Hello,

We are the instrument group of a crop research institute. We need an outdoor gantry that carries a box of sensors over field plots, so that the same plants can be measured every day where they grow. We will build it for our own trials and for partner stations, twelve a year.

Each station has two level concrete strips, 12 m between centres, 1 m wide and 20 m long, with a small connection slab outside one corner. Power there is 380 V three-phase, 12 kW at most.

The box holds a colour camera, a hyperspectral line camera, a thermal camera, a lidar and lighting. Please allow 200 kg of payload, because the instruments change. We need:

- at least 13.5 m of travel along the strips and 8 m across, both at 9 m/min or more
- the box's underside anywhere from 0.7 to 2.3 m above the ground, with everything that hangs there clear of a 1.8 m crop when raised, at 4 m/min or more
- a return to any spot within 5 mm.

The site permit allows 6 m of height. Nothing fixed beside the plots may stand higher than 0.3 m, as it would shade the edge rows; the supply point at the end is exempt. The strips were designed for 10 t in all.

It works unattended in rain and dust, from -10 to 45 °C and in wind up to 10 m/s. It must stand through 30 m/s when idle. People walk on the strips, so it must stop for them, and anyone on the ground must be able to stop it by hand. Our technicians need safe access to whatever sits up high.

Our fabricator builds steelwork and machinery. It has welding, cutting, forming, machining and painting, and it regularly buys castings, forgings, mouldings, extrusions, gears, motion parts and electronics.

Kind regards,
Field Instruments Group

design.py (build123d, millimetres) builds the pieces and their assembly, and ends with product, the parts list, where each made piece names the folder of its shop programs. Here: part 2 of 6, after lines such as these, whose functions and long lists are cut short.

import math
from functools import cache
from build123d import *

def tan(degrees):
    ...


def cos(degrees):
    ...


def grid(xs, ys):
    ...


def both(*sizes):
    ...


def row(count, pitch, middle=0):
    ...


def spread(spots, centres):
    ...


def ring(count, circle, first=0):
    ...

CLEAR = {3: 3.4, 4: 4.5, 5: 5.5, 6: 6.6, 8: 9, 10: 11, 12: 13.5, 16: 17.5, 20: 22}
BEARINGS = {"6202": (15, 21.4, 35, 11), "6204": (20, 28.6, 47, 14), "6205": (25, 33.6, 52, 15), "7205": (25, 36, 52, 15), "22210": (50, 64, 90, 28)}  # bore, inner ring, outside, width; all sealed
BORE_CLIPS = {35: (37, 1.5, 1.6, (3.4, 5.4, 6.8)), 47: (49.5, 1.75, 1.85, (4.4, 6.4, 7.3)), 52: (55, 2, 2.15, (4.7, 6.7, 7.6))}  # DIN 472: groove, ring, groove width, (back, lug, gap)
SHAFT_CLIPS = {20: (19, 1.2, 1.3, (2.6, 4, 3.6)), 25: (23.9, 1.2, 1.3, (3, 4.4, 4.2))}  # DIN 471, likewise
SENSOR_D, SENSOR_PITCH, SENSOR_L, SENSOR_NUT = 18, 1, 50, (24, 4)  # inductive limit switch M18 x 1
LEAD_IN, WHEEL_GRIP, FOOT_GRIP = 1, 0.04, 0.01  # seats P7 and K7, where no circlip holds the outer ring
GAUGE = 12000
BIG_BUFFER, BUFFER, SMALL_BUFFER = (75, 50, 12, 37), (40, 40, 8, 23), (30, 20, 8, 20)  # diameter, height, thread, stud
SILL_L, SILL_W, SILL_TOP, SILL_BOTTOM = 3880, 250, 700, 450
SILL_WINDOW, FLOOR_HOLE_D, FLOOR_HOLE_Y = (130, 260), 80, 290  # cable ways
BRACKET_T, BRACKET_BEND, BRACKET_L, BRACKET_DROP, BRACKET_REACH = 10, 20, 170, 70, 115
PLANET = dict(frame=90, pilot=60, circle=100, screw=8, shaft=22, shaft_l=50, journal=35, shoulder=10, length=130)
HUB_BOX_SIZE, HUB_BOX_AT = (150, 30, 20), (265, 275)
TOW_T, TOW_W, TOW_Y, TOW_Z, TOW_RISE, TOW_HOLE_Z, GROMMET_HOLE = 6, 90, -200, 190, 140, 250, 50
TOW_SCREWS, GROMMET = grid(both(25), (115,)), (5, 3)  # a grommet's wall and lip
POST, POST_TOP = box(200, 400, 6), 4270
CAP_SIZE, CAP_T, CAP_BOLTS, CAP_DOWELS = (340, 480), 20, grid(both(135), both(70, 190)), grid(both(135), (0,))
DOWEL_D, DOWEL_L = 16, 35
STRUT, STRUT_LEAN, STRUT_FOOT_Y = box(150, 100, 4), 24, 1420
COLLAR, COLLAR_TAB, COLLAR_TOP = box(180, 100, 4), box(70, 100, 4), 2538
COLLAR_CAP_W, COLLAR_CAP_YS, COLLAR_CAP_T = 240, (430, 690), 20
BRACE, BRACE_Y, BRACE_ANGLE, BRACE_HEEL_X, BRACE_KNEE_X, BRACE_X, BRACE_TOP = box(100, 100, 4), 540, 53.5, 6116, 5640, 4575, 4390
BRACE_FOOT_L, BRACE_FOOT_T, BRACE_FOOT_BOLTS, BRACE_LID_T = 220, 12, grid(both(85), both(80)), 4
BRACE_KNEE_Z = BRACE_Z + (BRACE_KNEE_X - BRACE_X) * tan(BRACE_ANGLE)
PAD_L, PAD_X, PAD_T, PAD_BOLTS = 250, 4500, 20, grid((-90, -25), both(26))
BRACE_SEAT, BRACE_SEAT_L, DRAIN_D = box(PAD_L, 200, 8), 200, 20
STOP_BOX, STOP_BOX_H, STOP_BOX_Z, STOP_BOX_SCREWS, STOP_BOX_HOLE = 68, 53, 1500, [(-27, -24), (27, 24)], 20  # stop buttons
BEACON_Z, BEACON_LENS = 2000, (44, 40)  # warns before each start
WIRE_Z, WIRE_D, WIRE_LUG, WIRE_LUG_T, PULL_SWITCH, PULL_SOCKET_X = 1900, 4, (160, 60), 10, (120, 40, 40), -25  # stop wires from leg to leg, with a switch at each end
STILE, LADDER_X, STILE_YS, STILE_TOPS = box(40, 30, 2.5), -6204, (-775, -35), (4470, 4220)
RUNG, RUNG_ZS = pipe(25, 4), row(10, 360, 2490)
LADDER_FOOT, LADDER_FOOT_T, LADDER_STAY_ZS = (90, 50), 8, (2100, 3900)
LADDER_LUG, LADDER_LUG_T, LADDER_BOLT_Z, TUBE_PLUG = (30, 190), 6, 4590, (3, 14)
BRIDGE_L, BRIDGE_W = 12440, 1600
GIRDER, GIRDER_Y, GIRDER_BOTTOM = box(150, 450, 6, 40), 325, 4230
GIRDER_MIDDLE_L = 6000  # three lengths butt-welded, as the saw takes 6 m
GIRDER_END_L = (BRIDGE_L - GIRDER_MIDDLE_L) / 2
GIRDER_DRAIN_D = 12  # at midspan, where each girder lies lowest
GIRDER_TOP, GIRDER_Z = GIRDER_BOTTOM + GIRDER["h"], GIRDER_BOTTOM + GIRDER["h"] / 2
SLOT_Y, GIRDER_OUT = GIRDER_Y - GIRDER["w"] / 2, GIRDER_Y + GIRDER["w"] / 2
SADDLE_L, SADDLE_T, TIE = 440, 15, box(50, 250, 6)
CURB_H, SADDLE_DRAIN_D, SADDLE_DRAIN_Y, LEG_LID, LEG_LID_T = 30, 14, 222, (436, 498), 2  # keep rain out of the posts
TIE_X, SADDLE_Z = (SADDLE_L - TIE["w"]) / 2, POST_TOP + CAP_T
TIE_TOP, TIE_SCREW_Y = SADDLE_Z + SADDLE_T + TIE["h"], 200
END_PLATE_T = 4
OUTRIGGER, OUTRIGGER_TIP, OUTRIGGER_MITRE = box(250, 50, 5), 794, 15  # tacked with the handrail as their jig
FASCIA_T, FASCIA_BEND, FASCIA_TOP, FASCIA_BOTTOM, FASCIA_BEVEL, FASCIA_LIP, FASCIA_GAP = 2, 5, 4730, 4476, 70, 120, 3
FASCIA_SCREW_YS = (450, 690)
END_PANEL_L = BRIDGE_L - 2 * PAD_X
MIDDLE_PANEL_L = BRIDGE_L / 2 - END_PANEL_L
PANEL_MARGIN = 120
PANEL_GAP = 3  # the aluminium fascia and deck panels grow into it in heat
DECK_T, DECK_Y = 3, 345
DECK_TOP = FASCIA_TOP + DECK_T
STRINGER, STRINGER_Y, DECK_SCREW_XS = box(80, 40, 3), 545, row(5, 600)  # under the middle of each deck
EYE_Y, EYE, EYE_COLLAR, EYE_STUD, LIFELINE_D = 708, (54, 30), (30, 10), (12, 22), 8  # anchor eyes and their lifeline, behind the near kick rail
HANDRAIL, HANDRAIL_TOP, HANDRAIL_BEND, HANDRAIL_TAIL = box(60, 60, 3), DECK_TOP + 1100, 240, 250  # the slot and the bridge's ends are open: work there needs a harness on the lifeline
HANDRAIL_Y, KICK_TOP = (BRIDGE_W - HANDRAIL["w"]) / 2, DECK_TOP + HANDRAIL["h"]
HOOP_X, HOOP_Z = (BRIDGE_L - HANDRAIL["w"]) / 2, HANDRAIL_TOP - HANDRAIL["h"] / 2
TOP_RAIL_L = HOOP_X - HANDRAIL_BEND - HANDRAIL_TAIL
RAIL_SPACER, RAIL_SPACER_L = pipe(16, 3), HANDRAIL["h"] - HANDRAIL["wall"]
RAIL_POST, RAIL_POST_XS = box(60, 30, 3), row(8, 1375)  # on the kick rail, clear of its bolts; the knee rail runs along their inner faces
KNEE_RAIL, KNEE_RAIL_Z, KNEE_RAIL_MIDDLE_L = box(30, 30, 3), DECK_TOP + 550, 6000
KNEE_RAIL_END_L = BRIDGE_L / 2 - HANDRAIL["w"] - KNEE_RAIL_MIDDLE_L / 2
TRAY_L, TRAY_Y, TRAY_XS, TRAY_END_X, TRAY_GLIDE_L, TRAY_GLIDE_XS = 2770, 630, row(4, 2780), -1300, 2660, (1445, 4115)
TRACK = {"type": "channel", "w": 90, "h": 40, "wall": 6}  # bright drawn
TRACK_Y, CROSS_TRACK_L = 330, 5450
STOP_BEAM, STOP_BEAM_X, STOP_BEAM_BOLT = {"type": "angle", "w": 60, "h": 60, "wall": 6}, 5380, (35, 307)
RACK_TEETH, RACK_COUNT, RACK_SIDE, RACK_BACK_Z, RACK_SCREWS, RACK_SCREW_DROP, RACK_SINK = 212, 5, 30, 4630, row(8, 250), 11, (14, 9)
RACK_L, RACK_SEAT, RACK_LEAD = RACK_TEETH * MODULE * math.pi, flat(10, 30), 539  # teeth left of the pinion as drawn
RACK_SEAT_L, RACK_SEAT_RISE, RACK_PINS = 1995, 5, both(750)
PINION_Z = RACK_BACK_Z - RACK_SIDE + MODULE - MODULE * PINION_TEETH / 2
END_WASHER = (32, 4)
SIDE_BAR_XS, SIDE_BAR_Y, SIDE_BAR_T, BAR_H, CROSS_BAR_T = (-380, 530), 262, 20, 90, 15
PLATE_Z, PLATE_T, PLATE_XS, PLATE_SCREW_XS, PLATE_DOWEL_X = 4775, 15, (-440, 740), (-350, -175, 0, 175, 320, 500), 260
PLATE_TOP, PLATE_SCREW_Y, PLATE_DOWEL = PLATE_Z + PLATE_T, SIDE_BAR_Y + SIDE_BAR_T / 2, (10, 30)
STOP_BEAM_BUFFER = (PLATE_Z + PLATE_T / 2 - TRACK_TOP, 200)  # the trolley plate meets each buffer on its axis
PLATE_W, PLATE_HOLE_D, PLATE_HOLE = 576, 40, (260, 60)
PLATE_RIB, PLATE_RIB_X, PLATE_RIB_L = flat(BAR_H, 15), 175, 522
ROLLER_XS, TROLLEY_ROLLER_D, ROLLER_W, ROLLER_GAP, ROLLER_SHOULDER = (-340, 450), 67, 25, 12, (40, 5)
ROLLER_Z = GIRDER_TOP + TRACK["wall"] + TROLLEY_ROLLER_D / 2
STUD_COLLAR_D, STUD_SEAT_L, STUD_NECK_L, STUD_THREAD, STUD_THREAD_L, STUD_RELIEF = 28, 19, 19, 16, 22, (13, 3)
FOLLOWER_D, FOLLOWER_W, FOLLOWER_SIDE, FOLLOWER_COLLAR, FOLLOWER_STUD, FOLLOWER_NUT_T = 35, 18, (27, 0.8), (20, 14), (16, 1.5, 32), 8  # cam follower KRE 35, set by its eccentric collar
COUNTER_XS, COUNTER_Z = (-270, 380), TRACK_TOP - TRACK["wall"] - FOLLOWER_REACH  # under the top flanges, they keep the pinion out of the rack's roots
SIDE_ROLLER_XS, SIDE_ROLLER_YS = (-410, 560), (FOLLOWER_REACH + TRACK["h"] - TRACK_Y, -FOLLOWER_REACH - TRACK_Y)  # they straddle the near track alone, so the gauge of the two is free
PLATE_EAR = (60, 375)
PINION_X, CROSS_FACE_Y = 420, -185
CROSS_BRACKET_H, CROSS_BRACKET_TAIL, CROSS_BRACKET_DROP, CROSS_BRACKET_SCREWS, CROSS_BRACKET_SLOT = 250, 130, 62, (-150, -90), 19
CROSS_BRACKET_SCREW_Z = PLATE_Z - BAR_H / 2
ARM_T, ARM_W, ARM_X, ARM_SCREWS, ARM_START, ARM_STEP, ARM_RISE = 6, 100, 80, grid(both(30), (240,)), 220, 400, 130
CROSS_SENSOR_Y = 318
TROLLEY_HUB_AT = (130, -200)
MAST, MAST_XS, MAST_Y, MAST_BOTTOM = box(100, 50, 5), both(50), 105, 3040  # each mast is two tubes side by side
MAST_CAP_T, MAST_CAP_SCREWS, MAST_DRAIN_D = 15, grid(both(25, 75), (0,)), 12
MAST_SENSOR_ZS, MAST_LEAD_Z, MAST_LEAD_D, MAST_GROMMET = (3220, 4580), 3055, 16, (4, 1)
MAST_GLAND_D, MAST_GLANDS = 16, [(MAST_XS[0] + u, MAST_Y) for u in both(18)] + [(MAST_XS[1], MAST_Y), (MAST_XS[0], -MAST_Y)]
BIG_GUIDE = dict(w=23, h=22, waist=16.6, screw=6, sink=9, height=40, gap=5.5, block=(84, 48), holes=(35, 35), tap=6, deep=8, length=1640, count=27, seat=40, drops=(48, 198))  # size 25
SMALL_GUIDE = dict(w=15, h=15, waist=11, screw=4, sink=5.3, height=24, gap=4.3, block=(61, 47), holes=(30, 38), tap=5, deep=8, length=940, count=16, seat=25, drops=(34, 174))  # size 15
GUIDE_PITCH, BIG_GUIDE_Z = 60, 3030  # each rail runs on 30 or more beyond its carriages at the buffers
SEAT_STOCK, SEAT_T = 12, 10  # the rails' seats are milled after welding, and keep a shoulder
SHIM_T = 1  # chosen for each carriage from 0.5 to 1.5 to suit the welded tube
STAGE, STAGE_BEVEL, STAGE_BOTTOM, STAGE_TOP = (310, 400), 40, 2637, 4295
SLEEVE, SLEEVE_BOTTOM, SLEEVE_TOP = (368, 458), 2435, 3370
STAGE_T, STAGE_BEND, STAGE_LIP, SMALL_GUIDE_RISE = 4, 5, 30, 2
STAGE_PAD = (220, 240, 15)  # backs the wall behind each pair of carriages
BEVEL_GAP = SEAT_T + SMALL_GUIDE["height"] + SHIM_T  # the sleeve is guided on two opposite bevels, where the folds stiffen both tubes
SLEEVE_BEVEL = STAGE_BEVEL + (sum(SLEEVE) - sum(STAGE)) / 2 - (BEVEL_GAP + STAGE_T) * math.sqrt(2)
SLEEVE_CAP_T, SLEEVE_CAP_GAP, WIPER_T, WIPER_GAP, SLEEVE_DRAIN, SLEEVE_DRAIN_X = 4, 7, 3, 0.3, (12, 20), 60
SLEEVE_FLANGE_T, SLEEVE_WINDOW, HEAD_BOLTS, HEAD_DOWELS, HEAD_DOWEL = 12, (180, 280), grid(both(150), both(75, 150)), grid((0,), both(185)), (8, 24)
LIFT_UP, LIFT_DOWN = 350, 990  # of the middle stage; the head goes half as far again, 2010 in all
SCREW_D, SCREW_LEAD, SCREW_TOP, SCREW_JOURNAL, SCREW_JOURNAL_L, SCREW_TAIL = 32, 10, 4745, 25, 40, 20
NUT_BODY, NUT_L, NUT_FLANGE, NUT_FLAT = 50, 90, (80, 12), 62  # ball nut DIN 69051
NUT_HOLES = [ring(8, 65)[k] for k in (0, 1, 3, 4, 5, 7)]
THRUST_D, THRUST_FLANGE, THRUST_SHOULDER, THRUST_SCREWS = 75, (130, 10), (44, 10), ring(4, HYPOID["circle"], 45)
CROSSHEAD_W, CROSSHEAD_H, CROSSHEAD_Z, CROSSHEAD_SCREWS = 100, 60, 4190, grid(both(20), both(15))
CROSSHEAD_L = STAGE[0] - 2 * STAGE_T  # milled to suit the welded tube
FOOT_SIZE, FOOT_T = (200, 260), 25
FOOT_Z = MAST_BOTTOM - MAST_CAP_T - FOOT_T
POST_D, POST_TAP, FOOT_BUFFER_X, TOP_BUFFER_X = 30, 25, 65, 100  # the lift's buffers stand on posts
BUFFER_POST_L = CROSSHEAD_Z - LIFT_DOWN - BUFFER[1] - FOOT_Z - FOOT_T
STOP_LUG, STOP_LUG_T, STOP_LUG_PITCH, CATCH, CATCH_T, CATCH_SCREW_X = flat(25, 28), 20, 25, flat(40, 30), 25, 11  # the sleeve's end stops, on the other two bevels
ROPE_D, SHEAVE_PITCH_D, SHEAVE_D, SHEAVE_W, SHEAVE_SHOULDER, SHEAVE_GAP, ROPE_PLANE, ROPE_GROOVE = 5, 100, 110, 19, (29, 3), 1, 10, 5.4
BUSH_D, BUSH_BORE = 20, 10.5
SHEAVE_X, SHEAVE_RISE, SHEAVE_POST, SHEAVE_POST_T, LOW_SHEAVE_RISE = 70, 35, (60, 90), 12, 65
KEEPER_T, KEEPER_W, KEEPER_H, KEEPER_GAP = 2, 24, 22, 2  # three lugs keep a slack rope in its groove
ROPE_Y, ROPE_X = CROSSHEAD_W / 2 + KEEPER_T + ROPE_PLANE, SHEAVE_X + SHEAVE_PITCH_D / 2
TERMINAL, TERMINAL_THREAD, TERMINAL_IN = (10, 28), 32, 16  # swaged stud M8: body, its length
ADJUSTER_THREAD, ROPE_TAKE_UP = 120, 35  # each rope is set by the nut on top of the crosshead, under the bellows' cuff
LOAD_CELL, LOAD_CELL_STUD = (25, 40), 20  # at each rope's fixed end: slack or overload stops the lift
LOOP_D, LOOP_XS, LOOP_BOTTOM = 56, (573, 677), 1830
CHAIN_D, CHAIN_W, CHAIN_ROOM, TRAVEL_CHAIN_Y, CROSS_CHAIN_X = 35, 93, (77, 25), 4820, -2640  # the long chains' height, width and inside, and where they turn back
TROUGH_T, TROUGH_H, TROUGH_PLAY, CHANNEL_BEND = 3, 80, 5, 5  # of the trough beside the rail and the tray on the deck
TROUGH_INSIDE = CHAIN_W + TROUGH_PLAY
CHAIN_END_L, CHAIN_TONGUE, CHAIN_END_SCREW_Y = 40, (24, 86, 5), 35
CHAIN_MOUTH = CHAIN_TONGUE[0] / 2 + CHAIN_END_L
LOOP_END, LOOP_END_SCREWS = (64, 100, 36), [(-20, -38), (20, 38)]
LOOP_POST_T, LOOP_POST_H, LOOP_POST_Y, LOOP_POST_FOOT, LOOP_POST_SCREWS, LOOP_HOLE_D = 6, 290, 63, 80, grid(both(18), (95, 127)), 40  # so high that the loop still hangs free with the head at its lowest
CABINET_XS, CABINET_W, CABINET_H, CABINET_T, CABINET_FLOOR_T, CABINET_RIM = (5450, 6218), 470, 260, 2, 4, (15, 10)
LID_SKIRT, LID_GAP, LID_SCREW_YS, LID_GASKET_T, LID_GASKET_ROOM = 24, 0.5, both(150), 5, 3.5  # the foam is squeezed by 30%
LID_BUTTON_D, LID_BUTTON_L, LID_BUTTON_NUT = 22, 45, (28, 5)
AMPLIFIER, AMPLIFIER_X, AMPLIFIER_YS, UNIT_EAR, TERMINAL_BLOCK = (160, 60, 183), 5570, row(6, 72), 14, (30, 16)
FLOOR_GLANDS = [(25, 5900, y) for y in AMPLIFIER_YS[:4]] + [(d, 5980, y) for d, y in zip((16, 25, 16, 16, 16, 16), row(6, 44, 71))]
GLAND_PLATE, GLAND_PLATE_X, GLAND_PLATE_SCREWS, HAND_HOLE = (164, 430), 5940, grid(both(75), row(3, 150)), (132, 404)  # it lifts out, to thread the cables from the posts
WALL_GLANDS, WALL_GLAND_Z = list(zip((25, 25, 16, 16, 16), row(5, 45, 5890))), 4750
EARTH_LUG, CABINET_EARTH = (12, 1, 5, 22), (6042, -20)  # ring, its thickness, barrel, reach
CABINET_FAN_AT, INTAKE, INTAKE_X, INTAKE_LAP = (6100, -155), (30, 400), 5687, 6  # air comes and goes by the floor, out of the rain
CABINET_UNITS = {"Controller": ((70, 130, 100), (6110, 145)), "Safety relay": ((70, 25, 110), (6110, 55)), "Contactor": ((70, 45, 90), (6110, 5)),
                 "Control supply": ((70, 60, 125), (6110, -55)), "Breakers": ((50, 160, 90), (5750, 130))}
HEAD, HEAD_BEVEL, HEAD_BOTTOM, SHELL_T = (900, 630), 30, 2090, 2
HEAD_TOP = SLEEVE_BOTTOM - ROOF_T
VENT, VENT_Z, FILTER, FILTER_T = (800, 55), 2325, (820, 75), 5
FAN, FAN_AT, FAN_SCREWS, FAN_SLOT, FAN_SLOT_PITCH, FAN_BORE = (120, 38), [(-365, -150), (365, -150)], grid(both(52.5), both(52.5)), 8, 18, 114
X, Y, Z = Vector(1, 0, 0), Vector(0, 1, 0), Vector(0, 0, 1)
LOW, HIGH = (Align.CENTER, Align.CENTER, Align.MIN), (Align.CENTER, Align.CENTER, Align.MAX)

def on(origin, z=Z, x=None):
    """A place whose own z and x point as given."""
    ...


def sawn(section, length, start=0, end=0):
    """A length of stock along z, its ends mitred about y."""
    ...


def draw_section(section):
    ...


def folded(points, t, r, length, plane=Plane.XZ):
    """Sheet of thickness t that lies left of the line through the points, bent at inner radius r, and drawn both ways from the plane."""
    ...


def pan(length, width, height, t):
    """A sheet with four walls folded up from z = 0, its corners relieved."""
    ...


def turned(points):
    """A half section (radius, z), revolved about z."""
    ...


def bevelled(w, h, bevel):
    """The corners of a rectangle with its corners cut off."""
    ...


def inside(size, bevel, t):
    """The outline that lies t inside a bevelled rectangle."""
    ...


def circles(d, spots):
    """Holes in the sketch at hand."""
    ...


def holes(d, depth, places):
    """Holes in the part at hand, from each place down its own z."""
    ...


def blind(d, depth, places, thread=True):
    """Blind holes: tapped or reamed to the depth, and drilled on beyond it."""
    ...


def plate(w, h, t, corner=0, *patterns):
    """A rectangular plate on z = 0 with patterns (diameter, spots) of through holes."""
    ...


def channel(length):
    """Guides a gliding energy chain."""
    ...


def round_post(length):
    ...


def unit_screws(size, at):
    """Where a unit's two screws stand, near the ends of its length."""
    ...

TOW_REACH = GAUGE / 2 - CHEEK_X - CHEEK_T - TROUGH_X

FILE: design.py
def make_tow_arm():
    with BuildPart() as arm:
        add(folded([(-TOW_REACH - CHAIN_W / 2, 0), (0, 0), (0, TOW_RISE)], TOW_T, TOW_T, TOW_W))
        holes(CLEAR[8], TOW_T, [on((0, y, z), X) for y, z in TOW_SCREWS])
        holes(GROMMET_HOLE, TOW_T, [on((0, 0, TOW_HOLE_Z - TOW_Z), X)])
        holes(5, TOW_T, [(x - TOW_REACH, TOW_W / 2 - CHAIN_MOUTH, TOW_T) for x in both(CHAIN_END_SCREW_Y)])
    return arm.part


# ---- Leg and knee brace

POST_L = POST_TOP - SILL_TOP
STRUT_L = (COLLAR_TOP - SILL_TOP) / cos(STRUT_LEAN)
COLLAR_Z = COLLAR_TOP - COLLAR["w"] / 2
COLLAR_L = STRUT_FOOT_Y - (COLLAR_Z - SILL_TOP) * tan(STRUT_LEAN) - STRUT["w"] / 2 / cos(STRUT_LEAN) - POST["h"] / 2
BRACE_LEVEL_L, BRACE_SLANT_L, BRACE_UPRIGHT_L = BRACE_HEEL_X - BRACE_KNEE_X, (BRACE_KNEE_X - BRACE_X) / cos(BRACE_ANGLE), BRACE_TOP - BRACE_KNEE_Z
LOW_MITRE, HIGH_MITRE = BRACE_ANGLE / 2, (90 - BRACE_ANGLE) / 2


def make_post():
    with BuildPart() as post:
        add(sawn(POST, POST_L))
        faces = [on((0, POST["h"] / 2, z - SILL_TOP), Y) for z in (STOP_BOX_Z, BEACON_Z)]
        holes(4, POST["wall"], [face * Pos(*p) for face in faces for p in STOP_BOX_SCREWS])
        holes(STOP_BOX_HOLE, POST["wall"], faces)
    return post.part


def flange(size, t, bolt):
    with BuildPart() as part:
        with BuildSketch():
            Rectangle(*size)
            RectangleRounded(*SILL_WINDOW, 30, mode=Mode.SUBTRACT)
            circles(bolt, CAP_BOLTS)
            circles(DOWEL_D, CAP_DOWELS)
            circles(SADDLE_DRAIN_D, grid((0,), both(SADDLE_DRAIN_Y)))
        extrude(amount=t)
    return part.part


def make_post_cap():
    return flange(CAP_SIZE, CAP_T, 20)


def make_strut():
    return sawn(STRUT, STRUT_L, -STRUT_LEAN, -STRUT_LEAN)


def make_collar():
    return sawn(COLLAR, COLLAR_L, 0, -STRUT_LEAN)


def make_collar_tab():
    return sawn(COLLAR_TAB, COLLAR["w"])


def make_collar_cap():
    middle = sum(COLLAR_CAP_YS) / 2
    return plate(COLLAR_CAP_W, COLLAR_CAP_YS[1] - COLLAR_CAP_YS[0], COLLAR_CAP_T, 10, (16, [(x, y + BRACE_Y - middle) for x, y in BRACE_FOOT_BOLTS]))


def make_wire_lug():
    return plate(*WIRE_LUG, WIRE_LUG_T, 5, (6, unit_screws(PULL_SWITCH, (0, 0))))


def make_brace_foot():
    return plate(COLLAR_CAP_W, BRACE_FOOT_L, BRACE_FOOT_T, 10, (CLEAR[16], BRACE_FOOT_BOLTS))


def make_brace_level():
    return sawn(BRACE, BRACE_LEVEL_L, 0, -LOW_MITRE)


def make_brace_slant():
    return sawn(BRACE, BRACE_SLANT_L, LOW_MITRE, -HIGH_MITRE)


def make_brace_upright():
    return sawn(BRACE, BRACE_UPRIGHT_L, HIGH_MITRE, 0)


def make_brace_lid():
    return plate(BRACE["w"], BRACE["h"], BRACE_LID_T, BRACE["r"])


def make_brace_head():
    return plate(PAD_L, BRACE["h"], PAD_T, 5, (CLEAR[16], PAD_BOLTS))


# ---- Ladder

STILE_BOTTOM = SILL_TOP + LADDER_FOOT_T
STILE_LS = [top - STILE_BOTTOM for top in STILE_TOPS]
RUNG_L = STILE_YS[1] - STILE_YS[0] - STILE["h"]
LADDER_STAY_L = -LADDER_X - STILE["w"] / 2 - GAUGE / 2 - POST["w"] / 2 - LADDER_FOOT_T


def make_long_stile():
    return sawn(STILE, STILE_LS[0])


def make_short_stile():
    return sawn(STILE, STILE_LS[1])


def make_rung():
    return sawn(RUNG, RUNG_L)


def make_ladder_stay():
    return sawn(STILE, LADDER_STAY_L)


def make_ladder_foot():
    return plate(*LADDER_FOOT, LADDER_FOOT_T, 5)


def make_ladder_lug():
    return plate(*LADDER_LUG, LADDER_LUG_T, 5, (CLEAR[8], [(0, LADDER_LUG[1] / 2 - LADDER_LUG[0] / 2)]))


# ---- Bridge

def make_girder_middle():
    with BuildPart() as girder:
        add(sawn(GIRDER, GIRDER_MIDDLE_L))
        holes(GIRDER_DRAIN_D, GIRDER["wall"], [on((0, -GIRDER["h"] / 2, GIRDER_MIDDLE_L / 2), -Y)])
    return girder.part


def make_girder_end():
    with BuildPart() as girder:
        add(sawn(GIRDER, GIRDER_END_L))
        holes(GROMMET_HOLE, GIRDER["wall"], [on((GIRDER["w"] / 2, 0, (GAUGE - GIRDER_MIDDLE_L) / 2), X)])
    return girder.part


def make_saddle():
    return flange((SADDLE_L, 2 * SLOT_Y), SADDLE_T, CLEAR[20])


def make_saddle_curb():
    return sawn(POST, CURB_H)


def make_leg_lid():
    return plate(*LEG_LID, LEG_LID_T, 5, (CLEAR[6], grid(both(TIE_X), both(TIE_SCREW_Y))))


def make_end_tie():
    with BuildPart() as tie:
        add(sawn(TIE, 2 * SLOT_Y))
        holes(6, TIE["wall"], [on((0, TIE["h"] / 2, SLOT_Y + y), Y) for y in both(TIE_SCREW_Y)])
    return tie.part


def make_end_plate():
    y, top = BRIDGE_W / 2, GIRDER_TOP
    half = [(GIRDER_OUT, GIRDER_BOTTOM), (GIRDER_OUT, FASCIA_BOTTOM), (y - FASCIA_BEVEL, FASCIA_BOTTOM), (y, FASCIA_BOTTOM + FASCIA_BEVEL), (y, KICK_TOP),
            (y - HANDRAIL["w"], KICK_TOP), (y - HANDRAIL["w"], DECK_TOP), (DECK_Y, DECK_TOP), (DECK_Y, top)]
    with BuildPart() as end:
        with BuildSketch() as outline:
            Polygon(*half, *[(-u, v) for u, v in half[::-1]], align=None)
            fillet(outline.vertices().group_by(Axis.Y)[0], GIRDER["r"])
            circles(CLEAR[8], grid(both(STILE_YS[0]), (LADDER_BOLT_Z,)))
        extrude(amount=END_PLATE_T)
    return end.part


OUTRIGGER_Z = FASCIA_TOP - FASCIA_T - OUTRIGGER["w"] / 2
OUTRIGGER_L = round(OUTRIGGER_TIP - GIRDER_OUT - OUTRIGGER["w"] / 2 * tan(OUTRIGGER_MITRE))


def make_outrigger():
    with BuildPart() as arm:
        add(sawn(OUTRIGGER, OUTRIGGER_L, 0, OUTRIGGER_MITRE))
        holes(CLEAR[8], OUTRIGGER["wall"], [on((OUTRIGGER["w"] / 2, 0, HANDRAIL_Y - GIRDER_OUT), X)])
        holes(CLEAR[EYE_STUD[0]], OUTRIGGER["wall"], [on((OUTRIGGER["w"] / 2, 0, EYE_Y - GIRDER_OUT), X)])
        holes(5, OUTRIGGER["wall"], [on((-OUTRIGGER["w"] / 2, 0, y - GIRDER_OUT), -X) for y in FASCIA_SCREW_YS])
    return arm.part


def make_brace_seat():
    return sawn(BRACE_SEAT, BRACE_SEAT_L)


def make_brace_pad():
    offset = BRACE_Y - GIRDER_OUT - BRACE_SEAT["h"] / 2
    return plate(PAD_L, BRACE_SEAT["h"], PAD_T, BRACE_SEAT["r"], (16, [(x, y + offset) for x, y in PAD_BOLTS]), (DRAIN_D, [(0, -offset)]))


def stations(length):
    """Where a panel's outriggers stand from its middle."""
    return both(length / 2 - PANEL_MARGIN)


def fascia(length):
    """The far side's panel about its middle, with y from the bridge's centre line and z from the fascia's top."""
    y, low = BRIDGE_W / 2, FASCIA_BOTTOM - FASCIA_TOP
    with BuildPart() as panel:
        add(folded([(GIRDER_OUT + FASCIA_GAP, low), (y - FASCIA_BEVEL, low), (y, low + FASCIA_BEVEL), (y, 0), (y - FASCIA_LIP, 0)], FASCIA_T, FASCIA_BEND, length - PANEL_GAP, Plane.YZ))
        holes(CLEAR[10], FASCIA_T, [(x, HANDRAIL_Y, 0) for x in stations(length)])
        holes(CLEAR[EYE_STUD[0]], FASCIA_T, [(x, EYE_Y, 0) for x in stations(length)])
        holes(CLEAR[6], FASCIA_T, [(u, v, low + FASCIA_T) for u, v in grid(stations(length), FASCIA_SCREW_YS)])
    return panel.part


def make_fascia_end():
    with BuildPart() as panel:
        add(fascia(END_PANEL_L))
        with BuildSketch(Plane.XY.offset(FASCIA_BOTTOM - FASCIA_TOP)):
            with Locations((0, GIRDER_OUT)):
                RectangleRounded(PAD_L + 2 * FASCIA_GAP, 2 * (BRACE_SEAT["h"] + FASCIA_GAP), BRACE_SEAT["r"])
        extrude(amount=FASCIA_T, mode=Mode.SUBTRACT)
    return panel.part


def make_fascia_middle():
    return fascia(MIDDLE_PANEL_L)


def deck(length):
    with BuildPart() as panel:
        add(folded([(BRIDGE_W / 2, DECK_T), (DECK_Y, DECK_T), (DECK_Y, GIRDER_TOP - FASCIA_TOP)], DECK_T, DECK_T, length - PANEL_GAP, Plane.YZ))
        holes(CLEAR[10], DECK_T, [(x, HANDRAIL_Y, DECK_T) for x in stations(length)])
        holes(CLEAR[EYE_STUD[0]], DECK_T, [(x, EYE_Y, DECK_T) for x in stations(length)])
        holes(CLEAR[6], DECK_T, [(x, STRINGER_Y, DECK_T) for x in DECK_SCREW_XS])
    return panel.part


def make_deck_end():
    return deck(END_PANEL_L)


def make_deck_middle():
    with BuildPart() as panel:
        add(deck(MIDDLE_PANEL_L))
        holes(CLEAR[5], DECK_T, [(TRAY_END_X, TRAY_Y + y, DECK_T) for y in both(CHAIN_END_SCREW_Y)])
    return panel.part


def stringer_length(panel):
    return 2 * stations(panel)[1] - OUTRIGGER["h"]


def stringer(panel):
    length = stringer_length(panel)
    with BuildPart() as tube:
        add(sawn(STRINGER, length))
        holes(5, STRINGER["wall"], [on((STRINGER["w"] / 2, 0, length / 2 + z), X) for z in DECK_SCREW_XS])
    return tube.part


def make_stringer_end():
    return stringer(END_PANEL_L)


def make_stringer_middle():
    return stringer(MIDDLE_PANEL_L)


def make_chain_tray():
    with BuildPart() as tray:
        add(channel(TRAY_L))
        holes(CLEAR[5], TROUGH_T, [(x, TRAY_END_X, TROUGH_T) for x in both(CHAIN_END_SCREW_Y)])
    return tray.part


def make_tray_glide():
    return plate(TRAY_GLIDE_L, TROUGH_INSIDE, TROUGH_T)


def kick_rail(length):
    with BuildPart() as rail:
        add(sawn(HANDRAIL, length))
        for d, side in ((RAIL_SPACER["d"] + 0.5, 1), (CLEAR[8], -1)):
            holes(d, HANDRAIL["wall"], [on((side * HANDRAIL["w"] / 2, 0, length / 2 + z), X * side) for z in stations(length)])
    return rail.part


def make_rail_spacer():
    return sawn(RAIL_SPACER, RAIL_SPACER_L)


def make_kick_rail_end():
    return kick_rail(END_PANEL_L)


def make_kick_rail_middle():
    return kick_rail(MIDDLE_PANEL_L)


HOOP_LEG = HOOP_Z - KICK_TOP - HANDRAIL_BEND


def make_handrail_bend():
    with BuildPart() as hoop:
        with BuildLine(Plane.XZ) as path:
            FilletPolyline((0, 0), (0, HOOP_LEG + HANDRAIL_BEND), (HANDRAIL_BEND + HANDRAIL_TAIL, HOOP_LEG + HANDRAIL_BEND), radius=HANDRAIL_BEND)
        with BuildSketch():
            draw_section(HANDRAIL)
        sweep(path=path.wire())
    return hoop.part


def make_top_rail():
    return sawn(HANDRAIL, TOP_RAIL_L)


def make_rail_post():
    return sawn(RAIL_POST, HANDRAIL_TOP - HANDRAIL["h"] - KICK_TOP)


def make_knee_rail_middle():
    return sawn(KNEE_RAIL, KNEE_RAIL_MIDDLE_L)


def make_knee_rail_end():
    return sawn(KNEE_RAIL, KNEE_RAIL_END_L)


def make_trolley_track():
    with BuildPart() as track:
        add(sawn(TRACK, CROSS_TRACK_L))
        holes(CLEAR[10], TRACK["wall"], [on((side * TRACK["w"] / 2, TRACK_Y - STOP_BEAM_BOLT[1], STOP_BEAM_X + STOP_BEAM_BOLT[0]), X * side) for side in (-1, 1)])
    return track.part


def make_rack_seat():
    with BuildPart() as seat:
        add(sawn(RACK_SEAT, RACK_SEAT_L))
        for d, spots in ((8, RACK_SCREWS), (PLATE_DOWEL[0], RACK_PINS)):
            holes(d, RACK_SEAT["w"], [on((RACK_SEAT["w"] / 2, -RACK_SEAT_RISE, RACK_SEAT_L / 2 + z), X) for z in spots])
    return seat.part


def make_stop_beam():
    wall = STOP_BEAM["wall"]
    with BuildPart() as beam:
        add(sawn(STOP_BEAM, 2 * TRACK_Y))
        holes(CLEAR[10], wall, [on((STOP_BEAM_BOLT[0], 0, TRACK_Y + z), -Y) for z in both(STOP_BEAM_BOLT[1])])
        holes(BUFFER[2], wall, [on((0, STOP_BEAM_BUFFER[0], TRACK_Y + z), -X) for z in both(STOP_BEAM_BUFFER[1])])
    return beam.part


# ---- Cabinet

CABINET_L, CABINET_X, LID_TOP = CABINET_XS[1] - CABINET_XS[0], sum(CABINET_XS) / 2, TIE_TOP + CABINET_H + LID_GASKET_ROOM + CABINET_T
CABINET_FLOOR, WALL_H, LID_SCREW_DROP = TIE_TOP + CABINET_FLOOR_T, CABINET_H - CABINET_FLOOR_T, CABINET_RIM[1] / 2
CABINET_FEET = grid([GAUGE / 2 + x for x in both(TIE_X)], both(TIE_SCREW_Y))
CABINET_GEAR = [("Servo drive", AMPLIFIER, (AMPLIFIER_X, y)) for y in AMPLIFIER_YS] + [(name, *unit) for name, unit in CABINET_UNITS.items()]


def ear_screws(size, at):
    """Where the screws stand in the two ears of a boxed unit."""
    return [(at[0] + u, at[1]) for u in both((size[0] + UNIT_EAR) / 2)]


def fan_slots(centres):
    """A finger-safe grille in the sketch at hand."""
    for u in row(5, FAN_SLOT_PITCH):
        for x, y in centres:
            with Locations((x + u, y)):
                SlotOverall(round(math.sqrt(FAN_BORE ** 2 - (2 * abs(u) + FAN_SLOT) ** 2)), FAN_SLOT, rotation=90, mode=Mode.SUBTRACT)


def make_cabinet_floor():
    tapped = [p for _, size, at in CABINET_GEAR for p in ear_screws(size, at)] + spread(FAN_SCREWS, [CABINET_FAN_AT]) + spread(GLAND_PLATE_SCREWS, [(GLAND_PLATE_X, 0)])
    with BuildPart() as floor:
        with BuildSketch():
            Rectangle(CABINET_L, CABINET_W)
            for d, spots in ((CLEAR[6], CABINET_FEET + [CABINET_EARTH]), (4, tapped)):
                circles(d, [(x - CABINET_X, y) for x, y in spots])
            for x, size in ((INTAKE_X, INTAKE), (GLAND_PLATE_X, HAND_HOLE)):
                with Locations((x - CABINET_X, 0)):
                    RectangleRounded(*size, 5, mode=Mode.SUBTRACT)
            fan_slots([(CABINET_FAN_AT[0] - CABINET_X, CABINET_FAN_AT[1])])
        extrude(amount=CABINET_FLOOR_T)
    return floor.part


def make_gland_plate():
    return plate(*GLAND_PLATE, CABINET_FLOOR_T, 5, (CLEAR[4], GLAND_PLATE_SCREWS), *[(d + 0.5, [(x - GLAND_PLATE_X, y)]) for d, x, y in FLOOR_GLANDS])


def lid_screws(length, z):
    return [on((side * length / 2, y, z), X * side) for side in (-1, 1) for y in LID_SCREW_YS]


def make_cabinet_wall():
    x, y = CABINET_L / 2, CABINET_W / 2
    with BuildPart() as wall:
        add(folded([(-x, y - CABINET_T), (-x, -y), (x, -y), (x, y - CABINET_T)], CABINET_T, CABINET_T, WALL_H, Plane.XY.offset(WALL_H / 2)))
        holes(CLEAR[4], CABINET_T, lid_screws(CABINET_L, WALL_H - LID_SCREW_DROP))
    return wall.part


def make_gland_wall():
    return plate(CABINET_L, WALL_H, CABINET_T, 0, *[(d + 0.5, [(x - CABINET_X, WALL_GLAND_Z - CABINET_FLOOR - WALL_H / 2)]) for d, x in WALL_GLANDS])


def cabinet_frame(t, over_wall=0):
    length, width = CABINET_L - 2 * CABINET_T, CABINET_W - 2 * CABINET_T
    with BuildPart() as frame:
        with BuildSketch():
            RectangleRounded(length + 2 * over_wall, width + 2 * over_wall, CABINET_T + 1)
            RectangleRounded(length - 2 * CABINET_RIM[0], width - 2 * CABINET_RIM[0], 5, mode=Mode.SUBTRACT)
        extrude(amount=t)
    return frame.part


def make_cabinet_rim():
    with BuildPart() as rim:
        add(cabinet_frame(CABINET_RIM[1]))
        blind(4, 8, lid_screws(CABINET_L - 2 * CABINET_T, LID_SCREW_DROP))
    return rim.part


def make_lid_gasket():
    return cabinet_frame(LID_GASKET_T, CABINET_T)


def make_cabinet_filter():
    return plate(INTAKE[0] + 2 * INTAKE_LAP, INTAKE[1] + 2 * INTAKE_LAP, FILTER_T, 5)


def make_cabinet_lid():
    length, width = CABINET_L + 2 * CABINET_T, CABINET_W + 2 * (CABINET_T + LID_GAP)
    with BuildPart() as lid:
        add(pan(length, width, LID_SKIRT + 2 * CABINET_T, CABINET_T))
        holes(CLEAR[4], CABINET_T, lid_screws(length, CABINET_T + LID_GASKET_ROOM + LID_SCREW_DROP))
        holes(LID_BUTTON_D + 0.5, CABINET_T, [(0, 0, CABINET_T)])
    return lid.part


# ---- Trolley: drawn about the column's axis

def make_side_bar():
    with BuildPart() as bar:
        with BuildSketch():
            with Locations((SIDE_BAR_XS[0], 0)):
                Rectangle(SIDE_BAR_XS[1] - SIDE_BAR_XS[0], BAR_H, align=(Align.MIN, Align.MAX))
            circles(BEARINGS["6204"][0], grid(ROLLER_XS, (ROLLER_Z - PLATE_Z,)))
            circles(FOLLOWER_COLLAR[0], grid(COUNTER_XS, (COUNTER_Z - PLATE_Z,)))
        extrude(amount=SIDE_BAR_T)
        blind(10, 18, [on((x, 0, SIDE_BAR_T / 2), Y) for x in PLATE_SCREW_XS])
        blind(PLATE_DOWEL[0], PLATE_DOWEL[1] - PLATE_T, [on((PLATE_DOWEL_X, 0, SIDE_BAR_T / 2), Y)], thread=False)
    return bar.part


def make_cross_bar():
    with BuildPart() as bar:
        with BuildSketch():
            Rectangle(2 * SIDE_BAR_Y, BAR_H)
            with Locations(*grid(CROSS_BRACKET_SCREWS, (0,))):
                SlotOverall(CROSS_BRACKET_SLOT + 2, CLEAR[10] + 0.5, rotation=90, mode=Mode.SUBTRACT)  # for the pinion's backlash
        extrude(amount=CROSS_BAR_T)
    return bar.part


def roller_profile():
    r, seat, (groove, _, slot, _), c = TROLLEY_ROLLER_D / 2, BEARINGS["6204"][2] / 2, BORE_CLIPS[47], LEAD_IN / 2
    bore, floor = ROLLER_SHOULDER[0] / 2, ROLLER_SHOULDER[1]
    clip = floor + BEARINGS["6204"][3]
    return [(bore, 0), (r, 0), (r, ROLLER_W - 2 * c), (r - 2 * c, ROLLER_W), (seat + c, ROLLER_W), (seat, ROLLER_W - c), (seat, clip + slot), (groove / 2, clip + slot),
            (groove / 2, clip), (seat, clip), (seat, floor), (bore, floor)]


def make_trolley_roller():
    return turned(roller_profile())


STUD_COLLAR_L = ROLLER_GAP + ROLLER_SHOULDER[1]


def make_roller_stud():
    """z = 0 bears on the side bar; the bearing's seat lies above, the thread below."""
    seat, (groove, _, slot, _), c = BEARINGS["6204"][0] / 2, SHAFT_CLIPS[20], LEAD_IN / 2
    clip, top, tip = STUD_COLLAR_L + BEARINGS["6204"][3], STUD_COLLAR_L + STUD_SEAT_L, -STUD_NECK_L - STUD_THREAD_L
    thread, relief, neck = STUD_THREAD / 2, STUD_RELIEF[0] / 2, seat - 0.015
    with BuildPart() as stud:
        add(turned([(0, tip), (thread - 1.5, tip), (thread, tip + 1.5), (thread, -STUD_NECK_L - STUD_RELIEF[1]), (relief, -STUD_NECK_L - STUD_RELIEF[1]), (relief, -STUD_NECK_L),
                    (neck - c, -STUD_NECK_L), (neck, c - STUD_NECK_L), (neck, 0), (STUD_COLLAR_D / 2, 0), (STUD_COLLAR_D / 2, STUD_COLLAR_L), (seat, STUD_COLLAR_L), (seat, clip),
                    (groove / 2, clip), (groove / 2, clip + slot), (seat, clip + slot), (seat, top - c), (seat - c, top), (0, top)]))
    return stud.part


CROSS_BRACKET_X = SIDE_BAR_XS[1] - CROSS_BAR_T - PINION_X


def make_cross_bracket():
    """About the reducer's output face, whose shaft points along -y."""
    with BuildPart() as bracket:
        add(folded([(-CROSS_BRACKET_DROP, -BRACKET_T), (CROSS_BRACKET_X, -BRACKET_T), (CROSS_BRACKET_X, CROSS_BRACKET_TAIL)], BRACKET_T, BRACKET_BEND, CROSS_BRACKET_H,
                   Plane.XY.offset(CROSS_BRACKET_H / 2 - CROSS_BRACKET_DROP)))
        holes(PLANET["pilot"] + 0.5, BRACKET_T, [on((0, 0, 0), Y)])
        holes(CLEAR[8], BRACKET_T, [on((x, 0, z), Y) for x, z in ring(4, PLANET["circle"], 45)])
        holes(10, BRACKET_T, [on((CROSS_BRACKET_X, y - CROSS_FACE_Y, CROSS_BRACKET_SCREW_Z - PINION_Z), X) for y in CROSS_BRACKET_SCREWS])
    return bracket.part


def make_end_washer():
    r, t, c = END_WASHER[0] / 2, END_WASHER[1], LEAD_IN / 2
    return turned([(CLEAR[8] / 2, 0), (r, 0), (r, t - c), (r - c, t), (CLEAR[8] / 2, t)])


PLATE_SCREWS = grid(PLATE_SCREW_XS, both(PLATE_SCREW_Y))


def make_trolley_plate():
    with BuildPart() as part:
        with BuildSketch() as outline:
            with Locations((sum(PLATE_XS) / 2, 0)):
                Rectangle(PLATE_XS[1] - PLATE_XS[0], PLATE_W)
            with Locations(*grid(SIDE_ROLLER_XS, (0,))):
                Rectangle(*PLATE_EAR, align=(Align.CENTER, Align.MAX))
            fillet(outline.vertices(), 20)
            for d, spots in ((THRUST_D + 0.5, [(0, 0)]), (8, THRUST_SCREWS), (CLEAR[10], PLATE_SCREWS), (PLATE_DOWEL[0], grid((PLATE_DOWEL_X,), both(PLATE_SCREW_Y))),
                             (MAST_GLAND_D, MAST_GLANDS), (PLATE_HOLE_D, [PLATE_HOLE]), (LOOP_HOLE_D, grid(LOOP_XS, (0,))), (6, spread(LOOP_END_SCREWS, grid(LOOP_XS, (0,)))),
                             (6, [(ARM_X + x, y) for x, y in ARM_SCREWS]), (4, unit_screws(HUB_BOX_SIZE, TROLLEY_HUB_AT)), (FOLLOWER_COLLAR[0], grid(SIDE_ROLLER_XS, SIDE_ROLLER_YS))):
                circles(d, spots)
        extrude(amount=PLATE_T)
    return part.part

def make_plate_rib():
    return sawn(PLATE_RIB, PLATE_RIB_L)


def make_chain_arm():
    with BuildPart() as arm:
        add(folded([(ARM_START, 0), (ARM_STEP, 0), (ARM_STEP, ARM_RISE - ARM_T), (TRAY_Y + CHAIN_W / 2, ARM_RISE - ARM_T)], ARM_T, ARM_T, ARM_W, Plane.YZ))
        holes(CLEAR[6], ARM_T, [(x, y, ARM_T) for x, y in ARM_SCREWS])
        holes(SENSOR_D + 0.5, ARM_T, [(0, CROSS_SENSOR_Y, ARM_T)])
        holes(5, ARM_T, [(CHAIN_MOUTH - ARM_W / 2, TRAY_Y + y, ARM_RISE) for y in both(CHAIN_END_SCREW_Y)])
    return arm.part


# ---- Column

MAST_L = PLATE_Z - MAST_BOTTOM
MAST_SENSORS = [on((0, -MAST["h"] / 2, z - MAST_BOTTOM), -Y) for z in MAST_SENSOR_ZS]
STAGE_L, SLEEVE_L = STAGE_TOP - STAGE_BOTTOM, SLEEVE_TOP - SLEEVE_BOTTOM


def guide_screws(guide):
    return row(guide["count"], GUIDE_PITCH, guide["length"] / 2)


def carriage_pattern(guide):
    return grid(both(guide["holes"][1] / 2), both(guide["holes"][0] / 2))


def carriage_screws(guide, top):
    """Across and up, for both carriages on a rail."""
    return spread(carriage_pattern(guide), [(0, top - drop) for drop in guide["drops"]])


def on_bevel(side, z, out=0):
    """A place so far outside the middle of the stage's right bevel, front (-1) or rear (1); its y points outward."""
    normal = Vector(1, side, 0).normalized()
    return on(Vector((STAGE[0] - STAGE_BEVEL) / 2, side * (STAGE[1] - STAGE_BEVEL) / 2, z) + normal * out, Z, normal.cross(Z))


def rail_seat(guide):
    """Along z, its back on y = 0; the rail lies on the milled face, against the shoulder."""
    with BuildPart() as seat:
        Box(guide["seat"], SEAT_STOCK, guide["length"], align=(Align.CENTER, Align.MIN, Align.MIN))
        with Locations((guide["w"] / 2, SEAT_T, 0)):
            Box(guide["seat"], SEAT_STOCK, guide["length"], align=(Align.MAX, Align.MIN, Align.MIN), mode=Mode.SUBTRACT)
        holes(guide["screw"], SEAT_T, [on((0, SEAT_T, z), Y) for z in guide_screws(guide)])
    return seat.part


def make_mast_seat():
    return rail_seat(BIG_GUIDE)


def make_stage_seat():
    return rail_seat(SMALL_GUIDE)


def shim(guide):
    """Between a carriage and the tube that it carries."""
    return plate(*guide["block"][::-1], SHIM_T, 3, (CLEAR[guide["tap"]], carriage_pattern(guide)))


def make_stage_shim():
    return shim(BIG_GUIDE)


def make_sleeve_shim():
    return shim(SMALL_GUIDE)


def make_mast():
    with BuildPart() as mast:
        add(sawn(MAST, MAST_L))
        holes(SENSOR_D, MAST["wall"], MAST_SENSORS)
        holes(MAST_LEAD_D, MAST["wall"], [on((0, -MAST["h"] / 2, MAST_LEAD_Z - MAST_BOTTOM), -Y)])
    return mast.part


def make_mast_cap():
    return plate(2 * MAST["w"], MAST["h"], MAST_CAP_T, MAST["r"], (10, MAST_CAP_SCREWS), (MAST_DRAIN_D, grid(MAST_XS, (0,))))


FOOT_SCREWS = [(x, y + v) for x, y in MAST_CAP_SCREWS for v in both(MAST_Y)]
ROPE_STARTS = [(side * (ROPE_X - SHEAVE_PITCH_D), side * ROPE_Y) for side in (-1, 1)]
ROPE_START_Z, ROPE_END_Z = FOOT_Z + FOOT_T + LOAD_CELL[1] + TERMINAL_THREAD - TERMINAL_IN, CROSSHEAD_Z - ROPE_TAKE_UP
ROPE_ENDS = [(side * ROPE_X, side * (ROPE_Y - SHEAVE_PITCH_D)) for side in (-1, 1)]


def make_mast_foot():
    return plate(*FOOT_SIZE, FOOT_T, MAST["r"], (BEARINGS["6205"][2] - FOOT_GRIP, [(0, 0)]), (CLEAR[10], FOOT_SCREWS), (8, ROPE_STARTS), (CLEAR[8], grid(both(FOOT_BUFFER_X), (0,))),
                 (MAST_DRAIN_D, grid(MAST_XS, both(MAST_Y))))


def make_buffer_post():
    return round_post(BUFFER_POST_L)


THRUST_L = PLATE_TOP + THRUST_FLANGE[1] - SCREW_TOP + THRUST_SHOULDER[1]


def make_thrust_housing():
    """z = 0 lies on the trolley plate."""
    seat, (groove, _, slot, _), c = BEARINGS["7205"][2] / 2, BORE_CLIPS[52], LEAD_IN
    floor, top = SCREW_TOP - PLATE_TOP, THRUST_FLANGE[1]
    bottom, clip = floor - THRUST_SHOULDER[1], floor + 2 * BEARINGS["7205"][3]
    with BuildPart() as housing:
        add(turned([(THRUST_SHOULDER[0] / 2, bottom), (THRUST_D / 2 - c, bottom), (THRUST_D / 2, bottom + c), (THRUST_D / 2, 0), (THRUST_FLANGE[0] / 2, 0), (THRUST_FLANGE[0] / 2, top),
                    (seat + c, top), (seat, top - c), (seat, clip + slot), (groove / 2, clip + slot), (groove / 2, clip), (seat, clip), (seat, floor), (THRUST_SHOULDER[0] / 2, floor)]))
        holes(CLEAR[8], top, [(x, y, top) for x, y in THRUST_SCREWS])
    return housing.part


def make_crosshead():
    with BuildPart() as head:
        Box(CROSSHEAD_L, CROSSHEAD_W, CROSSHEAD_H, align=LOW)
        Cylinder(NUT_BODY / 2, CROSSHEAD_H, align=LOW, mode=Mode.SUBTRACT)
        blind(8, 18, [on((x, y, 0), -Z) for x, y in NUT_HOLES])
        holes(CLEAR[8], CROSSHEAD_H, [(x, y, CROSSHEAD_H) for x, y in ROPE_ENDS + grid(both(TOP_BUFFER_X), (0,))])
        blind(8, 18, [on((side * CROSSHEAD_L / 2, y, CROSSHEAD_H / 2 + z), X * side) for side in (-1, 1) for y, z in CROSSHEAD_SCREWS])
        blind(10, 20, [on((side * SHEAVE_X, side * CROSSHEAD_W / 2, SHEAVE_RISE), Y * side) for side in (-1, 1)])
    return head.part


def half_tube(size, bevel, length):
    """Half a bevelled tube from z = 0: the near face and the right one, with both seams beside a bevel."""
    corners = bevelled(*size, bevel)
    seam = size[0] / 2 - bevel - STAGE_LIP
    return folded([(-seam, -size[1] / 2), *corners[:4], (seam, size[1] / 2)], STAGE_T, STAGE_BEND, length, Plane.XY.offset(length / 2))


def make_stage_half():
    x, y, middle = STAGE[0] / 2, STAGE[1] / 2, CROSSHEAD_Z + CROSSHEAD_H / 2 - STAGE_BOTTOM
    with BuildPart() as half:
        add(half_tube(STAGE, STAGE_BEVEL, STAGE_L))
        holes(CLEAR[BIG_GUIDE["tap"]], STAGE_T, [on((u, -y, z), -Y) for u, z in carriage_screws(BIG_GUIDE, STAGE_L)])
        holes(CLEAR[8], STAGE_T, [on((x, u, middle + z), X) for u, z in CROSSHEAD_SCREWS])
    return half.part


def make_stage_pad():
    return plate(*STAGE_PAD, 5, (CLEAR[BIG_GUIDE["tap"]], carriage_screws(BIG_GUIDE, STAGE_PAD[1] / 2)))


UP_STOP_Z = SLEEVE_BOTTOM + SLEEVE_FLANGE_T + LIFT_UP / 2 + SMALL_BUFFER[1]
DOWN_STOP_Z = UP_STOP_Z + STOP_LUG_PITCH + STOP_LUG_T
CATCH_Z = DOWN_STOP_Z + SMALL_BUFFER[1] + LIFT_DOWN / 2


def make_stop_lug():
    with BuildPart() as lug:
        add(sawn(STOP_LUG, STOP_LUG_T))
        holes(SMALL_BUFFER[2], STOP_LUG_T, [(0, (BEVEL_GAP - STOP_LUG["h"]) / 2, STOP_LUG_T)])
    return lug.part


def make_sleeve_catch():
    with BuildPart() as catch:
        add(sawn(CATCH, CATCH_T))
        blind(8, 18, [on((x, CATCH["h"] / 2, CATCH_T / 2), Y) for x in both(CATCH_SCREW_X)])
    return catch.part


def make_sleeve_half():
    front, rear = (on_bevel(side, 0, BEVEL_GAP + STAGE_T) for side in (-1, 1))
    with BuildPart() as half:
        add(half_tube(SLEEVE, SLEEVE_BEVEL, SLEEVE_L))
        holes(CLEAR[SMALL_GUIDE["tap"]], STAGE_T, [rear * on((u, 0, z), Y) for u, z in carriage_screws(SMALL_GUIDE, SLEEVE_L)])
        holes(CLEAR[8], STAGE_T, [front * on((u, 0, CATCH_Z + CATCH_T / 2 - SLEEVE_BOTTOM), Y) for u in both(CATCH_SCREW_X)])
        with Locations((SLEEVE_DRAIN_X, -SLEEVE[1] / 2, 0)):
            Box(SLEEVE_DRAIN[0], 2 * STAGE_T, SLEEVE_DRAIN[1], align=LOW, mode=Mode.SUBTRACT)
    return half.part


def make_sleeve_flange():
    with BuildPart() as part:
        with BuildSketch() as outline:
            Polygon(*inside(SLEEVE, SLEEVE_BEVEL, STAGE_T), align=None)
            fillet(outline.vertices(), STAGE_BEND + 1)
            RectangleRounded(*SLEEVE_WINDOW, 20, mode=Mode.SUBTRACT)
            with Locations((SLEEVE_DRAIN_X, 0)):
                Rectangle(SLEEVE_DRAIN[0], SLEEVE[1], align=(Align.CENTER, Align.MAX), mode=Mode.SUBTRACT)
            circles(10, HEAD_BOLTS)
            circles(HEAD_DOWEL[0], HEAD_DOWELS)
        extrude(amount=SLEEVE_FLANGE_T)
    return part.part


def collar(gap, sides, notches, t):
    """A flat ring on top of the sleeve, round the middle stage; its notches (width, depth) lie on the bevels of the sides given."""
    with BuildPart() as part:
        with BuildSketch() as outline:
            Polygon(*bevelled(*SLEEVE, SLEEVE_BEVEL), align=None)
            fillet(outline.vertices(), STAGE_BEND + STAGE_T)
            Polygon(*inside(STAGE, STAGE_BEVEL, -gap), align=None, mode=Mode.SUBTRACT)
            with Locations(*[Rot(0, 0, turn) * on_bevel(side, 0) for turn in (0, 180) for side in sides]):
                for notch in notches:
                    Rectangle(*notch, align=(Align.CENTER, Align.MIN), mode=Mode.SUBTRACT)
        extrude(amount=t)
    return part.part


def make_sleeve_cap():
    return collar(SLEEVE_CAP_GAP, (-1, 1), [(SMALL_GUIDE["block"][1] + SLEEVE_CAP_GAP, BEVEL_GAP)], SLEEVE_CAP_T)


def make_wiper():
    notches = [(w + 2 * WIPER_GAP, h + WIPER_GAP) for w, h in ((SMALL_GUIDE["seat"], SEAT_STOCK), (SMALL_GUIDE["w"], SEAT_T + SMALL_GUIDE["h"]))]
    with BuildPart() as wiper:
        add(collar(WIPER_GAP, (1,), notches, WIPER_T))
        split(bisect_by=Plane((0, 0, 0), z_dir=Z.cross(on_bevel(-1, 0).position)))
    return wiper.part


def make_sheave_post():
    return plate(*SHEAVE_POST, SHEAVE_POST_T, 2, (10, [(0, LOW_SHEAVE_RISE - SHEAVE_POST[1] / 2)]))


def make_sheave():
    seat, (groove, _, slot, _), c = BEARINGS["6202"][2] / 2, BORE_CLIPS[35], LEAD_IN / 2
    bore, floor, r, middle = SHEAVE_SHOULDER[0] / 2, SHEAVE_SHOULDER[1], SHEAVE_D / 2, ROPE_PLANE - SHEAVE_GAP
    clip, centre = floor + BEARINGS["6202"][3], (SHEAVE_PITCH_D + ROPE_GROOVE - ROPE_D) / 2
    with BuildPart() as sheave:
        with BuildSketch(Plane.XZ):
            Polygon((bore, 0), (r, 0), (r, SHEAVE_W - c), (r - c, SHEAVE_W), (seat + c, SHEAVE_W), (seat, SHEAVE_W - c), (seat, clip + slot), (groove / 2, clip + slot), (groove / 2, clip),
                    (seat, clip), (seat, floor), (bore, floor), align=None)
            with Locations((r, middle)):
                SlotCenterToCenter(2 * (r - centre), ROPE_GROOVE, mode=Mode.SUBTRACT)
        revolve(axis=Axis.Z)
    return sheave.part


def make_sheave_bush():
    seat, shoulder, c = BEARINGS["6202"][0] / 2, SHEAVE_GAP + SHEAVE_SHOULDER[1], LEAD_IN / 2
    top = shoulder + BEARINGS["6202"][3]
    return turned([(BUSH_BORE / 2, 0), (BUSH_D / 2, 0), (BUSH_D / 2, shoulder), (seat, shoulder), (seat, top - c), (seat - c, top), (BUSH_BORE / 2, top)])


def make_rope_keeper():
    """Behind a sheave, with a lug at each side and one, toward -y, over the rope's bight."""
    r = SHEAVE_D / 2 + KEEPER_GAP + KEEPER_T
    with BuildPart() as keeper:
        add(folded([(-r, KEEPER_H), (-r, 0), (r, 0), (r, KEEPER_H)], KEEPER_T, KEEPER_T, KEEPER_W))
        add(folded([(-r, KEEPER_H), (-r, 0), (0, 0)], KEEPER_T, KEEPER_T, KEEPER_W, Plane.YZ))
        holes(BUSH_BORE, KEEPER_T, [(0, 0, KEEPER_T)])
    return keeper.part


# ---- Sensor head

SHELL_H = HEAD_TOP - HEAD_BOTTOM
